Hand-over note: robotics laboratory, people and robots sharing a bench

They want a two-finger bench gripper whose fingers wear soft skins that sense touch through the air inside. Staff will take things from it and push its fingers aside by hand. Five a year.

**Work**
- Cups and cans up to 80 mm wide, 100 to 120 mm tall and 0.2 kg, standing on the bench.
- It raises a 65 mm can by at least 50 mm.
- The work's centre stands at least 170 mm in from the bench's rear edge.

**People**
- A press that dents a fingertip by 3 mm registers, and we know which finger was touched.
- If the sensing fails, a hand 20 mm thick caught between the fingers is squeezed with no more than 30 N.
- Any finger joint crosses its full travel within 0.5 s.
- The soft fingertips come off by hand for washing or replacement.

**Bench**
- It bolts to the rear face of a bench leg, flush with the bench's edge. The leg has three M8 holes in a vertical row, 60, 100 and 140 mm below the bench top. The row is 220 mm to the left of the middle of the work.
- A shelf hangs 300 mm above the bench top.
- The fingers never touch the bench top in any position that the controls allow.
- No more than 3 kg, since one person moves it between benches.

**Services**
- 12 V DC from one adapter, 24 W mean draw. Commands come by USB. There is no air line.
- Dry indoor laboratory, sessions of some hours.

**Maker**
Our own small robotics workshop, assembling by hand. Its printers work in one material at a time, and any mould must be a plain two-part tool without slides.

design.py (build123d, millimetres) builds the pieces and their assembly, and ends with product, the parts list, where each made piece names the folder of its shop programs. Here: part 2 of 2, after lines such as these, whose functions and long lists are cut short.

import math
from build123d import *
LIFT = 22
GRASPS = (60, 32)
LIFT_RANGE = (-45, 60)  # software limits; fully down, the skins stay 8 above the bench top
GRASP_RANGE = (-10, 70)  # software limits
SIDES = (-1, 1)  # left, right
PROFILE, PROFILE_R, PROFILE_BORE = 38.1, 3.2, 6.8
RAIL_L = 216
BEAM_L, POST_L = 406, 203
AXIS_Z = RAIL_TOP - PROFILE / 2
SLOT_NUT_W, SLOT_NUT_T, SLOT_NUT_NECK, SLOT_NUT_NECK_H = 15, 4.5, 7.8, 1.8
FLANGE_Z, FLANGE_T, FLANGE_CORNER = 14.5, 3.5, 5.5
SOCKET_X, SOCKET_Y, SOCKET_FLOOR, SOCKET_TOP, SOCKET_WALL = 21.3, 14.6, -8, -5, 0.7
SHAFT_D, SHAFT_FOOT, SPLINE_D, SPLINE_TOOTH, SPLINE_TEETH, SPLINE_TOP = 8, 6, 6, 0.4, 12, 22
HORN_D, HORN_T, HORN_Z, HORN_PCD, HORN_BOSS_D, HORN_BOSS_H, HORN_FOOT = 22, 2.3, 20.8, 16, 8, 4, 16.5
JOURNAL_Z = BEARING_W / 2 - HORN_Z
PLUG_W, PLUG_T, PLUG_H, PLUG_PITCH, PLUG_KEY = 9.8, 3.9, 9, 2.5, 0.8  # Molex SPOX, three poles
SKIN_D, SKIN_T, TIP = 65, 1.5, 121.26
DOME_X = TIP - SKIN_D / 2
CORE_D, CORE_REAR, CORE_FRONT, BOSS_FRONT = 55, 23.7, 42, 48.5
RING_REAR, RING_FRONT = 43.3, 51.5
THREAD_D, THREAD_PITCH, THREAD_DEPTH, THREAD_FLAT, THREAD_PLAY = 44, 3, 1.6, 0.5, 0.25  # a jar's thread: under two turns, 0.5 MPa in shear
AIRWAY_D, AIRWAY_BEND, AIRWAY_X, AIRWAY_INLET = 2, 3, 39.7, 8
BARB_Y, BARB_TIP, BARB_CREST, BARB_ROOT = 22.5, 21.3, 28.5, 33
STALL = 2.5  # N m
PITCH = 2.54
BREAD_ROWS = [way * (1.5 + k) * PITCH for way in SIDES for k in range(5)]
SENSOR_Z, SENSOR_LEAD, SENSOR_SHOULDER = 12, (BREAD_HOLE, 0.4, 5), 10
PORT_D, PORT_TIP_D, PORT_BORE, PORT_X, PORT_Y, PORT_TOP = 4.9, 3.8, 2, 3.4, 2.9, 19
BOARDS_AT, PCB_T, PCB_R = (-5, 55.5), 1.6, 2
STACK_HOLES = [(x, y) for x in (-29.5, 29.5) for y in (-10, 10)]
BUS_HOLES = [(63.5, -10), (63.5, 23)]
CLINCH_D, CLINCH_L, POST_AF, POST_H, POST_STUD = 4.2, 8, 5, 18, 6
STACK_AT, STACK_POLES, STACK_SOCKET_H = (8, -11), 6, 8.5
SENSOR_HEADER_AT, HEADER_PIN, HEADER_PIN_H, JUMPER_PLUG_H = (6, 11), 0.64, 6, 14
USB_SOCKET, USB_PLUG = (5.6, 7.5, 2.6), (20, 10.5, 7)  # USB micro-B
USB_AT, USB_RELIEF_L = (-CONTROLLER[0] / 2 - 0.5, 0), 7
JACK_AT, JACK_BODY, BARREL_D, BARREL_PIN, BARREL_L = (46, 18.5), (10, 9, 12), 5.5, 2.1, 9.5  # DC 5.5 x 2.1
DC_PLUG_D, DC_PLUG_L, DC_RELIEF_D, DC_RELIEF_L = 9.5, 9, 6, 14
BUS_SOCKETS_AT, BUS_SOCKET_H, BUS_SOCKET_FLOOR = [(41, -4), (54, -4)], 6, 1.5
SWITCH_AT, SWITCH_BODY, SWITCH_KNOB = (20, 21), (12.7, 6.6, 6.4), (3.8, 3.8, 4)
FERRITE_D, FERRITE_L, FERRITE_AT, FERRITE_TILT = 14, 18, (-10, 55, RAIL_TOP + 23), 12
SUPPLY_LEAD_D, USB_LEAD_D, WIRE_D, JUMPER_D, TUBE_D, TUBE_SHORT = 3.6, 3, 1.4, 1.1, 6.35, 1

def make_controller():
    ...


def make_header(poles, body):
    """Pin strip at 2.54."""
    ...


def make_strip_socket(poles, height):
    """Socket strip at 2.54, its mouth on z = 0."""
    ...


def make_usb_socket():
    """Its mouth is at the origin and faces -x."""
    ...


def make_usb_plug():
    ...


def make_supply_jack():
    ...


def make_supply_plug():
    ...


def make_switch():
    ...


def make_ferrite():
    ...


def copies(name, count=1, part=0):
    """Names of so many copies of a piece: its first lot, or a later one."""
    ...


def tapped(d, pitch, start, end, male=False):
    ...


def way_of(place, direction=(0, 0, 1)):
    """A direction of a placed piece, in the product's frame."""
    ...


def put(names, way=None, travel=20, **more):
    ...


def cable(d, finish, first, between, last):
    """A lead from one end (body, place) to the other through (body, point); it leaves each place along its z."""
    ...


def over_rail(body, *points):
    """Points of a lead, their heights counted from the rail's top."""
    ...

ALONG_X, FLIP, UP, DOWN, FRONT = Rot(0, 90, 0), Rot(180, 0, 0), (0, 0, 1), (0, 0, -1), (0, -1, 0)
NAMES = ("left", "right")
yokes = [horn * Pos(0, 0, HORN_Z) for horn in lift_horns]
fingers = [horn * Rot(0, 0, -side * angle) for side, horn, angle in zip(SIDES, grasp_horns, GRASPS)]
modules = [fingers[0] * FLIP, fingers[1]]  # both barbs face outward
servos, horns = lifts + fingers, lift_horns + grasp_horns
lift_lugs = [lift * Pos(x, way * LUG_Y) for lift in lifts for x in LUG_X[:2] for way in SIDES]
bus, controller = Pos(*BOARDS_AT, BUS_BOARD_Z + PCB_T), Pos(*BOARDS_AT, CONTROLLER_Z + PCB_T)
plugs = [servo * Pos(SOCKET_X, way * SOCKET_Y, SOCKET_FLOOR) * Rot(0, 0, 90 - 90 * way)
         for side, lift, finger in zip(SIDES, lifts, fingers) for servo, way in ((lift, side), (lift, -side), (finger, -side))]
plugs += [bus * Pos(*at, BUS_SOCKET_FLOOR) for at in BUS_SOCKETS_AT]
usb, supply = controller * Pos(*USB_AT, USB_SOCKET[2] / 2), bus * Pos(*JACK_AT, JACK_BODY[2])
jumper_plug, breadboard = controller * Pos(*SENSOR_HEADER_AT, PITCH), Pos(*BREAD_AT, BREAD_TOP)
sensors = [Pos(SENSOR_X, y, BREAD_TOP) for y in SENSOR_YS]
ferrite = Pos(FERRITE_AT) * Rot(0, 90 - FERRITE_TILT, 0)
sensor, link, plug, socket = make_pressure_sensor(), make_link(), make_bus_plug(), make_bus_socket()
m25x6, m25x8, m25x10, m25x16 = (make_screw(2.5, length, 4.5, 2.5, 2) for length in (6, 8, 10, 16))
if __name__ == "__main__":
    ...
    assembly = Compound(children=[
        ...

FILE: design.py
        controller * Pos(0, 0, -PCB_T) * make_controller(),  # Controller board-1
        *[at * m25x6 for at in [*[bus * Pos(p) for p in BUS_HOLES], *[controller * Pos(p) for p in STACK_HOLES]]],  # Board screw
        bus * Pos(*STACK_AT, STACK_SOCKET_H) * FLIP * make_strip_socket(STACK_POLES, STACK_SOCKET_H),  # Stack socket-1
        bus * Pos(*STACK_AT, POST_H) * FLIP * make_header(STACK_POLES, POST_H - STACK_SOCKET_H),  # Stack header-1
        *[bus * Pos(at) * socket for at in BUS_SOCKETS_AT],  # Bus socket
        *[at * plug for at in plugs],  # Bus plug
        bus * Pos(JACK_AT) * make_supply_jack(),  # Supply jack-1
        supply * make_supply_plug(),  # Supply plug-1
        ferrite * make_ferrite(),  # Ferrite-1
        bus * Pos(SWITCH_AT) * make_switch(),  # Stop switch-1
        usb * make_usb_socket(),  # USB socket-1
        usb * make_usb_plug(),  # USB plug-1
        controller * Pos(SENSOR_HEADER_AT) * make_header(4, PITCH),  # Sensor header-1
        jumper_plug * make_strip_socket(4, JUMPER_PLUG_H),  # Jumper plug-1
    ])

    def servo_steps(n):
        """Washer, horn and centre screw on servo n."""
        way = way_of(servos[n - 1])
        return [put([f"Servo case-{n}", f"Servo output-{n}"]), *[put([f"{name}-{n}"], way, 15) for name in ("Thrust washer", "Horn", "Horn screw")]]

    def limb_steps(k):
        n, name, side = k + 1, NAMES[k], SIDES[k]
        tip, up, back = way_of(fingers[k], (1, 0, 0)), way_of(fingers[k]), (0, 1, 0)
        return [
            *[put([nut], (side, 0, 0), 40) for nut in copies("Slot nut M5", 2, k)],
            put([f"Mount frame-{n}"], FRONT), put(copies("Mount bolt", 2, k), FRONT),
            {"group": f"{name} lift", "steps": [
                *servo_steps(n),
                *[put([f"Lug nut-{i + 1}"], path=[[0, -4, 0], [0, 0, math.copysign(10, lift_lugs[i].position.Z - AXIS_Z)]]) for i in range(4 * k, 4 * n)],
                put(copies("Spacer", 4, k), back), put([f"Mount plate-{n}"], back), put(copies("Lug screw", 4, k), back, 25),
                put(copies("Bus plug", 3, k)[:2], FRONT, 25), put([f"Yoke-{n}"], FRONT), put(copies("Yoke screw", 8, k), FRONT, 40)]},
            put([f"@{name} lift"], FRONT, 30),
            put(copies("Frame screw", 6, k)[:4], DOWN), put(copies("Frame screw", 6, k)[4:], UP),
            {"group": f"{name} idler", "steps": [put([f"Idler-{n}"]), put([f"Bearing outer ring-{n}", f"Bearing inner ring-{n}"], -up, 10)]},
            {"group": f"{name} base", "steps": [put([f"Finger core-{n}"]), put([f"Finger cover-{n}"], -tip, 30), put([f"Seal ring-{2 * n - 1}"], tip)]},
            {"group": f"{name} rod", "steps": [put([f"Finger rod-{n}"]), put([f"Finger ball-{n}"], tip)]},
            {"group": f"{name} skin", "steps": [put([f"Cap ring-{n}"]), put([f"Finger skin-{n}"], tip), put([f"Seal ring-{2 * n}"], -tip)]},
            {"group": f"{name} module", "steps": [
                *servo_steps(n + 2),
                put([f"@{name} idler"], -up), put([f"Idler cap-{n}"], -up), put([f"Idler screw-{n}"], -up),
                put([f"Bus plug-{3 * n}"], up, 30),
                *[put(copies("Core nut", 2, 2 * k + i), path=[list(way * up * 4), list(tip * 10)]) for i, way in enumerate(SIDES)],
                put([f"@{name} base"], tip, 25),
                *[put(copies(piece, 2, lot + 2 * k + i), -way * up, 25) for i, way in enumerate(SIDES) for piece, lot in (("Spacer", 4), ("Core screw", 0))],
                put([f"@{name} rod"], tip),
                put([f"@{name} skin"], tip, 60, lead=THREAD_PITCH, at=list(fingers[k].position))]},
            put([f"@{name} module"], FRONT, 25),
            *[put(copies("Leg screw", 5, 2 * k + i), -way * up, 10) for i, way in enumerate(SIDES)]]

    def pole(at, k):
        """Where wire k (-1 ground, 0 12 V, 1 data) leaves a bus plug."""
        return at * Pos(k * PLUG_PITCH, 0, PLUG_H)

    def on_finger(k, *points):
        return [(f"{NAMES[k]} finger", (fingers[k] * Pos(p)).position) for p in points]

    def hole(column, row):
        return "frame", breadboard * Pos(column * PITCH, BREAD_ROWS[row])

    def jumper(k):
        return "frame", jumper_plug * Pos((k - 1.5) * PITCH, 0, JUMPER_PLUG_H)

    def feed(k, wire):
        """From the bus board along the rail's rear face, between rail and beam, and under the mount to the lift servo."""
        side, start, end = SIDES[k], pole(plugs[6 + k], wire), pole(plugs[3 * k + 1], wire)
        x0, x1, gap = start.position.X, end.position.X, side * (78 + 2 * wire)
        run = [(x0 - 3, 42, -9 - 1.6 * wire), (x0 - 18, 40.2, -18 - 1.6 * wire), (0, 40.2, -19 - 1.6 * wire), (-45, 40.2, -19 - 1.6 * wire), (gap + 9, 43, -21 - 1.6 * wire)] if side < 0 else [(x0 + 9, 52 + 1.6 * wire, -9), (gap - 3, 49, -20)]
        return cable(WIRE_D, "black plastic", ("frame", start), over_rail(
            "frame", *run, (gap, 43, -33), (gap, PROFILE, -PROFILE), (gap, 33, -43), (gap + side * 4, 20, -46), (x1, -15, -45), (x1, -36, -44.5), (x1, -42, -39)), ("frame", end))

    def loop(k, wire, *points):
        """The free loop from a lift servo to its grasp servo."""
        end = pole(plugs[3 * k + 2], wire)
        x, inward = (fingers[k].inverse() * end).position.X, -SIDES[k]
        clear = SOCKET_X - 2 + 0.6 * (x - SOCKET_X)  # through the flange's notch, behind the core
        return cable(WIRE_D, "black plastic", ("frame", pole(plugs[3 * k], wire)),
                     [*over_rail("frame", *points), *on_finger(k, (x - 8, inward * (SOCKET_Y + 5), FLANGE_Z + 12), (clear, inward * (SOCKET_Y + 2), FLANGE_Z - 2))], (f"{NAMES[k]} finger", end))

    def tube(k, *points):
        port, finger = sensors[k] * Pos(-PORT_X, PORT_Y, SENSOR_Z), f"{NAMES[k]} finger"
        return cable(TUBE_D, "#e4e1d8 rubber", ("frame", port * Pos(0, 0, SENSOR_SHOULDER + TUBE_SHORT)),
                     [("frame", (port * Pos(0, 0, PORT_TOP)).position), *over_rail("frame", *points[:-1]), *over_rail(finger, points[-1])],
                     (finger, modules[k] * Pos(BARB_TIP, BARB_Y, 0) * Rot(0, -90, 0)))

    SERVO = "Dynamixel MX-28T servo 12 V 1.4 A, 2.5 N m, spur gears 193:1, absolute magnetic encoder"
    BEARING = "ball bearing MR106ZZ 6x10x3"
    SOFT, RIGID, BLACK, SILVER = "#dcd5b4 plastic", "#ece8da plastic", "#1b1c1e anodised", "aluminium"
    # All screws of the limbs go in with thread lock. The frame screws are class 12.9, at 0.45 N m; lug and core screws take 0.3 N m.
    SCREWS = {"Stand bolt": "ISO7380 M8x16", "Mount bolt": "ISO7380 M5x10", "Frame screw": "ISO4762 M2x6", "Lug screw": "ISO4762 M2.5x16",
              "Horn screw": "ISO4762 M2.5x8", "Idler screw": "ISO4762 M2.5x8", "Board screw": "ISO4762 M2.5x6", "Core screw": "ISO4762 M2.5x10",
              "Yoke screw": "ISO4762 M2x4", "Leg screw": "ISO4762 M2x4", "Lug nut": "ISO4032 M2.5", "Core nut": "ISO4032 M2.5"}

    def made(folder, material, finish, **more):
        return {"folder": folder, "material": material, "finish": finish, **more}

    def bought(name, material, finish, grams, **more):
        return {"bought": name, "material": material, "finish": finish, "grams": grams, **more}

    product = {
        "name": "Two-finger robot gripper with air-sensing soft skins",
        "yearly": 5,
        "pieces": {
            "Post": made("post", "aluminium 6063-T6", SILVER),
            "Beam": made("beam", "aluminium 6063-T6", SILVER),
            "Rail": made("rail", "aluminium 6063-T6", SILVER),
            "Gusset": made("gusset", "aluminium 6063-T6", SILVER),
            "Rail bracket": made("rail_bracket", "aluminium 6063-T6", SILVER),
            "Mount frame": made("mount_frame", "aluminium 5052-H32", BLACK),
            "Mount plate": made("mount_plate", "aluminium 6061-T6", BLACK),
            "Spacer": made("spacer", "aluminium 6061-T6", BLACK),
            "Yoke": made("yoke", "structural steel S355", "#1b1c1e zinc"),
            "Idler": made("idler", "aluminium 6061-T6", SILVER),
            "Idler cap": made("idler_cap", "aluminium 6061-T6", SILVER),
            "Finger core": made("finger_core", "resin", RIGID, threads=[tapped(THREAD_D, THREAD_PITCH, (BOSS_FRONT, 0, 0), (CORE_FRONT, 0, 0), male=True)]),
            "Finger cover": made("finger_cover", "silicone", "#d3d2bb plastic"),
            "Seal ring": made("seal_ring", "silicone", SOFT),
            "Finger rod": made("finger_rod", "resin", RIGID),
            "Finger ball": made("finger_ball", "silicone", SOFT),
            "Cap ring": made("cap_ring", "resin", RIGID, threads=[tapped(THREAD_D, THREAD_PITCH, (RING_REAR, 0, 0), (RING_FRONT, 0, 0))]),
            "Finger skin": made("finger_skin", "silicone", SOFT),
            "Foam tape": made("foam_tape", "foam", "white plastic"),
            "Board plate": made("board_plate", "aluminium 5052-H32", BLACK),
            "Bus board": made("bus_board", "FR4", "green plastic"),
            "Controller board": made("controller_board", "FR4", "black plastic"),
            "Servo case": bought(SERVO, "PA6-GF30", "#151617 plastic", 64, threads=[tapped(2.5, 0.45, (0, 0, JOURNAL_Z), (0, 0, JOURNAL_Z + 7))]),
            "Servo output": bought(SERVO, "steel C45", "steel", 5, threads=[tapped(2.5, 0.45, (0, 0, SPLINE_TOP), (0, 0, SPLINE_TOP - 8))]),
            "Horn": bought("splined horn HN07-N101", "aluminium 7075-T6", SILVER, 2.7, threads=[
                tapped(2, 0.4, at.position + (0, 0, HORN_Z), at.position + (0, 0, HORN_Z - HORN_T)) for at in PolarLocations(HORN_PCD / 2, 8)]),
            "Thrust washer": bought("thrust washer for horn HN07", "acetal (POM)", "white plastic", 0.4),
            "Bearing outer ring": bought(BEARING, "bearing steel 100Cr6", "steel", 0.5),
            "Bearing inner ring": bought(BEARING, "bearing steel 100Cr6", "steel", 0.3),
            **{f"Slot nut M{d}": bought(f"T-slot nut M{d}, 15 series", "mild steel S235", "zinc steel", grams, threads=[tapped(d, pitch, (0, 0, SLOT_NUT_NECK_H), (0, 0, -SLOT_NUT_T))])
               for d, pitch, grams in ((8, 1.25, 10), (5, 0.8, 8))},
            **{name: {"bought": size, "finish": "blackened steel" if "bolt" in name else "zinc steel"} for name, size in SCREWS.items()},
            "Clinch standoff": {"bought": "STANDOFF M2.5x8"},
            "Board pillar": bought("hexagon pillar M2.5 x 18, male and female", "brass C360", "brass", 3, threads=[
                tapped(2.5, 0.45, (0, 0, 0), (0, 0, -POST_STUD), male=True), tapped(2.5, 0.45, (0, 0, POST_H), (0, 0, POST_H - POST_STUD - 1))]),
            "Breadboard": bought("solderless breadboard with 170 spring clips", "ABS", "white plastic", 12),
            "Wire link": bought("breadboard wire link 7.62", "copper", "yellow plastic", 0.1),
            "Pressure sensor": bought("differential pressure sensor MPX5050DP, 0 to 50 kPa, 5 V 7 mA", "PBT-GF30", "black plastic", 4),
            "Stack socket": bought("socket strip 1 x 6, 2.54 mm", "PBT-GF30", "black plastic", 0.5),
            "Stack header": bought("stacking pin header 1 x 6, 2.54 mm", "PBT-GF30", "black plastic", 0.8),
            "Sensor header": bought("pin header 1 x 4, 2.54 mm", "PBT-GF30", "black plastic", 0.3),
            "Jumper plug": bought("crimp plug 1 x 4, 2.54 mm", "PBT-GF30", "black plastic", 0.6),
            "Bus socket": bought("keyed socket Molex SPOX 5267, 3 poles, 3 A", "PA6", "#efe6cf plastic", 0.4),
            "Bus plug": bought("keyed plug Molex SPOX 5264, 3 poles, 3 A", "PA6", "#efe6cf plastic", 0.4),
            "Supply jack": bought("upright DC jack 5.5 x 2.1, 24 V 8 A", "PBT-GF30", "black plastic", 2),
            "Supply plug": bought("DC plug 5.5 x 2.1 on the lead of a 12 V 6 A adapter", "PVC", "black plastic", 5),
            "Ferrite": bought("ferrite bead moulded on the supply cable", "PVC", "black plastic", 9),
            "Stop switch": bought("latching slide switch 28 V 6 A", "PA6", "red plastic", 2),
            "USB socket": bought("USB micro-B socket", "stainless steel 304", "steel", 0.3),
            "USB plug": bought("USB micro-B plug on its cable", "PVC", "black plastic", 3),
        },
        "bodies": {"frame": ["Rail-1"], **{body: names for k, n in ((0, 1), (1, 2)) for body, names in (
            (f"{NAMES[k]} yoke", [f"Yoke-{n}", f"Idler-{n}", f"Bearing outer ring-{n}", *copies("Yoke screw", 8, k), *copies("Leg screw", 10, k),
                                  *[f"{name}-{i}" for name in ("Servo output", "Horn", "Horn screw") for i in (n, n + 2)]]),
            (f"{NAMES[k]} finger", [f"Servo case-{n + 2}", f"Thrust washer-{n + 2}", f"Bus plug-{3 * n}", *copies("Spacer", 4, k + 2), *copies("Core screw", 4, k), *copies("Core nut", 4, k), f"Seal ring-{2 * n - 1}",
                                    *[f"{name}-{n}" for name in ("Bearing inner ring", "Idler cap", "Idler screw", "Finger core", "Finger cover", "Finger rod", "Finger ball")]]),
            (f"{NAMES[k]} cap", [f"Cap ring-{n}", f"Finger skin-{n}", f"Seal ring-{2 * n}"]))}},
        "joins": [
            # the skin's band is bedded on its primed ring in cold-curing silicone sealant, and the air presses its lip shut; the glue is epoxy
            *[[f"{a}-{n}", f"{b}-{n}", how] for n in (1, 2) for a, b, how in (
                ("Finger cover", "Finger core", "snap"), ("Finger skin", "Cap ring", "snap"), ("Finger ball", "Finger rod", "press"), ("Finger rod", "Finger core", "glue"))],
            *[[name, f"Finger core-{k + 1}", "glue"] for k in (0, 1) for name in copies("Spacer", 4, k + 2)],
            *[[f"Seal ring-{2 * n - i}", f"{seat}-{n}", "press"] for n in (1, 2) for i, seat in enumerate(("Cap ring", "Finger core"))],
            *[[f"Bearing outer ring-{n}", f"Idler-{n}", "press"] for n in (1, 2)],
            *[[f"Bus plug-{i + 1}", name, "press"] for i, name in enumerate([*[f"Servo case-{n}" for n in (1, 1, 3, 2, 2, 4)], *copies("Bus socket", 2)])],
            ["Foam tape-1", "Rail-1", "glue"], ["Breadboard-1", "Foam tape-1", "glue"],
            *[[name, "Breadboard-1", "press"] for name in copies("Pressure sensor", 2) + copies("Wire link", 2)],
            *[[name, "Board plate-1", "press"] for name in copies("Clinch standoff", 6)],
            *[[name, "Bus board-1", "solder"] for name in ("Stack socket-1", "Supply jack-1", "Stop switch-1", *copies("Bus socket", 2))],
            *[[name, "Controller board-1", "solder"] for name in ("Stack header-1", "Sensor header-1", "USB socket-1")],
            ["Supply plug-1", "Supply jack-1", "press"], ["USB plug-1", "USB socket-1", "press"], ["Jumper plug-1", "Sensor header-1", "press"]],
        "joints": [joint for k, side in enumerate(SIDES) for joint in (
            {"name": f"{NAMES[k]} lift", "type": "hinge", "on": "frame", "moves": f"{NAMES[k]} yoke", "at": yokes[k].position, "axis": [0, side, 0],
             "range": [limit - LIFT for limit in LIFT_RANGE]},
            {"name": f"{NAMES[k]} grasp", "type": "hinge", "on": f"{NAMES[k]} yoke", "moves": f"{NAMES[k]} finger", "at": fingers[k].position, "axis": -side * way_of(fingers[k]),
             "range": [limit - GRASPS[k] for limit in GRASP_RANGE]},
            # no axis of the robot: the cap is screwed home by hand on greased seals (PTFE grease, about 2 N m), whose squeeze keeps it there
            {"name": f"{NAMES[k]} cap thread", "type": "screw", "on": f"{NAMES[k]} finger", "moves": f"{NAMES[k]} cap", "at": (fingers[k] * Pos(RING_REAR, 0, 0)).position, "axis": way_of(fingers[k], (1, 0, 0)),
             "pitch": THREAD_PITCH, "range": [0, 720], "comes_out": True, "holds_by": copies("Seal ring", 2, k), "after": {f"{NAMES[k]} grasp": -GRASPS[k]}})],
        "stops": [{"joint": f"{NAMES[k]} cap thread", "at": 0, "between": [f"Cap ring-{k + 1}", f"Finger core-{k + 1}"]} for k in (0, 1)],
        # peak is the stall torque at 12 V and rated a fifth of it; the speed is unloaded
        "drives": [{"joint": f"{NAMES[k]} {axis}", "by": [f"Servo case-{k + n}", f"Servo output-{k + n}"], "rated": 0.5, "peak": STALL, "speed": 330, "brake": False}
                   for k in (0, 1) for axis, n in (("lift", 1), ("grasp", 3))],
        # 0.2 kg between the two skins
        "tools": [{"on": f"Finger skin-{k + 1}", "at": (fingers[k] * Pos(TIP, 0, 0)).position, "payload_kg": 0.1} for k in (0, 1)],
        # Rails: 12 V 6 A from the adapter, by the supply plug, the inlet fuse, the stop switch, a soft start that also blocks a wrong polarity,
        #   and a 3 A fuse for each limb to the two bus sockets (2.8 A each at stall);
        #   5 V 0.1 A from the bus board's regulator, ahead of the switch, by the stack header to controller and sensors; 3.3 V 0.05 A on the controller.
        # Each servo has its driver and encoder in its case. Three wires (ground, 12 V, data) run from a bus socket to each lift servo and on to its grasp servo.
        # The sensors take 5 V by the red jumper and ground by the black one; blue (left) and yellow (right) go to the controller's analogue inputs.
        # The USB lead carries the operator's commands. There are no brakes or fans. Each tube joins a finger's barb to its sensor's pressure port.
        "cables": [
            tube(0, (-15, 11, 54), (-28, 8, 66), (-50, -2, 75), (-75, -14, 76), (-98, -28, 69), (-115, -42, 56), (-124, -55, 41), (-130, -72, 17), (-108, -98, -16)),
            tube(1, (-3, 26, 54), (14, 22, 70), (38, 20, 74), (70, 22, 55), (102, 25, 21), (125, 21, -11), (138, 3, -35), (138, -25, -48), (130, -54, -47), (107, -91, -29)),
            *[feed(k, wire) for k in (0, 1) for wire in (-1, 0, 1)],
            *[loop(0, wire, (-104 - 2 * wire, -46, 6), (-96 - 2 * wire, -51, 36), (-85, -57, 58 - 2 * wire), (-78 + 2 * wire, -68, 36)) for wire in (-1, 0, 1)],
            loop(1, -1, (118, -50, 14), (124, -54, 34), (112, -50, 43), (90, -50, 36), (76, -57, 25)),
            loop(1, 0, (122, -52, 12), (128, -58, 30), (114, -55, 38), (90, -54, 32), (76, -60, 23)),
            loop(1, 1, (120, -49, 2), (134, -66, 10), (118, -70, 21), (94, -66, 26)),
            cable(JUMPER_D, "red plastic", jumper(0), over_rail("frame", (-7, 66, 38), (-14, 62, 58), (-15, 54, 74), (-12, 42, 66), (-6, 33.5, 38)), hole(-1, 9)),
            cable(JUMPER_D, "black plastic", jumper(1), over_rail("frame", (-5, 68, 40), (-12, 65, 61), (-9, 52, 77), (-6, 40, 67), (-3, 33.5, 38)), hole(0, 9)),
            cable(JUMPER_D, "yellow plastic", jumper(2), over_rail("frame", (-1, 66, 40), (-2, 64, 60), (-4, 54, 78), (-3, 42, 65), (0, 33.5, 38)), hole(1, 9)),
            cable(JUMPER_D, "#23306e plastic", jumper(3), over_rail("frame", (1, 64, 41), (0, 58, 61), (0, 46, 73), (2, 32, 70), (1, 19, 50), (0.5, 16.7, 30), (0.5, 16.4, 17)), hole(1, 0)),
            cable(SUPPLY_LEAD_D, "black rubber", ("frame", supply * Pos(0, 0, DC_PLUG_L + DC_RELIEF_L)), [
                *over_rail("frame", (33, 69, 22), (16, 59, 27)), *[("frame", (ferrite * Pos(0, 0, z)).position) for z in (FERRITE_L / 2 + 2, 0, -FERRITE_L / 2 - 2)],
                *over_rail("frame", (-38, 52, 15), (-56, 47, 2), (-78, 49, -22), (-105, 57, -39), (-130, 57, -43), (-152, 57, -38), (-170, 72, -33), (-179, 84, -55), (-186, 84, -92),
                           (-187, 70, -112), (-183, 58, -128), (-182, 57, -150), (-184, 58, -205))], ("frame", Pos(-178, 58, 0))),
            cable(USB_LEAD_D, "black rubber", ("frame", usb * Pos(-USB_PLUG[0] - USB_RELIEF_L, 0, 0) * Rot(0, -90, 0)),
                  over_rail("frame", (-88, 63, -14), (-107, 80, -38), (-116, 82, -110), (-124, 82, -150), (-132, 82, -202)), ("frame", Pos(-143, 84, 0)))],
        "order": [
            put(["Post-1"]), *[put([name], UP, 80) for name in copies("Slot nut M8", 2)], put(["Gusset-1"], (1, 0, 0)), put(copies("Stand bolt", 2), (1, 0, 0), 90),
            put(["Beam-1"], UP), *[put([name], (1, 0, 0), BEAM_L) for name in copies("Slot nut M8", 2, 1)], put(copies("Stand bolt", 2, 1), DOWN, 90),
            *[put([name], (1, 0, 0), RAIL_L) for name in copies("Slot nut M8", 2, 2)], put(copies("Rail bracket", 2), FRONT), put(copies("Stand bolt", 2, 2), FRONT, 50),
            put(["Rail-1"], UP), *[put([name], (side, 0, 0), 80) for name, side in zip(copies("Slot nut M8", 2, 3), SIDES)], put(copies("Stand bolt", 2, 3), DOWN, 50),
            *limb_steps(0), *limb_steps(1),
            *[put([name], (1, 0, 0), 150) for name in copies("Slot nut M5", 2, 2)],
            {"group": "tray", "steps": [put(["Board plate-1"]), put(copies("Clinch standoff", 6), DOWN)]},
            put(["@tray"], UP, 50), put(copies("Mount bolt", 2, 2), UP),
            {"group": "bus", "steps": [put(["Bus board-1"]), put(["Stack socket-1", "Supply jack-1", "Stop switch-1", *copies("Bus socket", 2)], UP)]},
            put(["@bus"], UP, 50), put(copies("Board pillar", 4), UP), put(copies("Board screw", 2), UP),
            {"group": "controller", "steps": [put(["Controller board-1"]), put(["Sensor header-1", "USB socket-1"], UP), put(["Stack header-1"], DOWN)]},
            put(["@controller"], UP, 30), put(copies("Board screw", 6)[2:], UP),
            put(["Foam tape-1"], UP), put(["Breadboard-1"], UP), put(copies("Wire link", 2), UP), put(copies("Pressure sensor", 2), UP),
            put([*copies("Bus plug", 2, 3), "Jumper plug-1", "Supply plug-1"], UP), put(["USB plug-1"], (-1, 0, 0)),
            put(["Ferrite-1"], UP)],  # it comes moulded on the supply lead
        "show": [{"move": {"left lift": lift - LIFT, "right lift": lift - LIFT, "left grasp": left - GRASPS[0], "right grasp": right - GRASPS[1]}, "seconds": seconds}
                 for lift, left, right, seconds in ((0, 0, 0, 1.2), (-40, 45, 45, 1.3), (0, 33, 33, 0.8), (35, 42, 42, 0.8), (LIFT, 28, 54, 1), (LIFT, *GRASPS, 1))],
        "stands": False,
        "mounted": ["Post-1"],
        "spec": {
            "grams": 2600,  # estimate: 1.2 kg for the head and 1.4 kg for the stand
            "volts": 12, "watts": 24,  # mean draw, estimate
            # a full stall of the grasp servo and of the lift servo on the bare ball, and a pressure within the sensing range in the skin
            "loads": [load for k in (0, 1) for load in (
                *[{"on": f"Finger ball-{k + 1}", "newtons": round(1000 * STALL / lever), "way": way, "at": (modules[k] * Pos(DOME_X, 0, 0)).position}
                  for lever, way in ((DOME_X, way_of(modules[k], (0, 1, 0))), (DOME_X * math.sin(math.radians(min(GRASPS))), way_of(fingers[k])))],
                {"in": f"Finger skin-{k + 1}", "bar": 0.34})],
            # the 2 mm airway, less the printer's tolerance; there is no pump and no valve
            "flows": [{"of": "air", "bar": 0.34, "in": (module * Pos(BOSS_FRONT - 0.5, AIRWAY_INLET, 0)).position, "out": (module * Pos(BARB_TIP + 0.5, BARB_Y, 0)).position, "bore": 1.8} for module in modules]},
    }
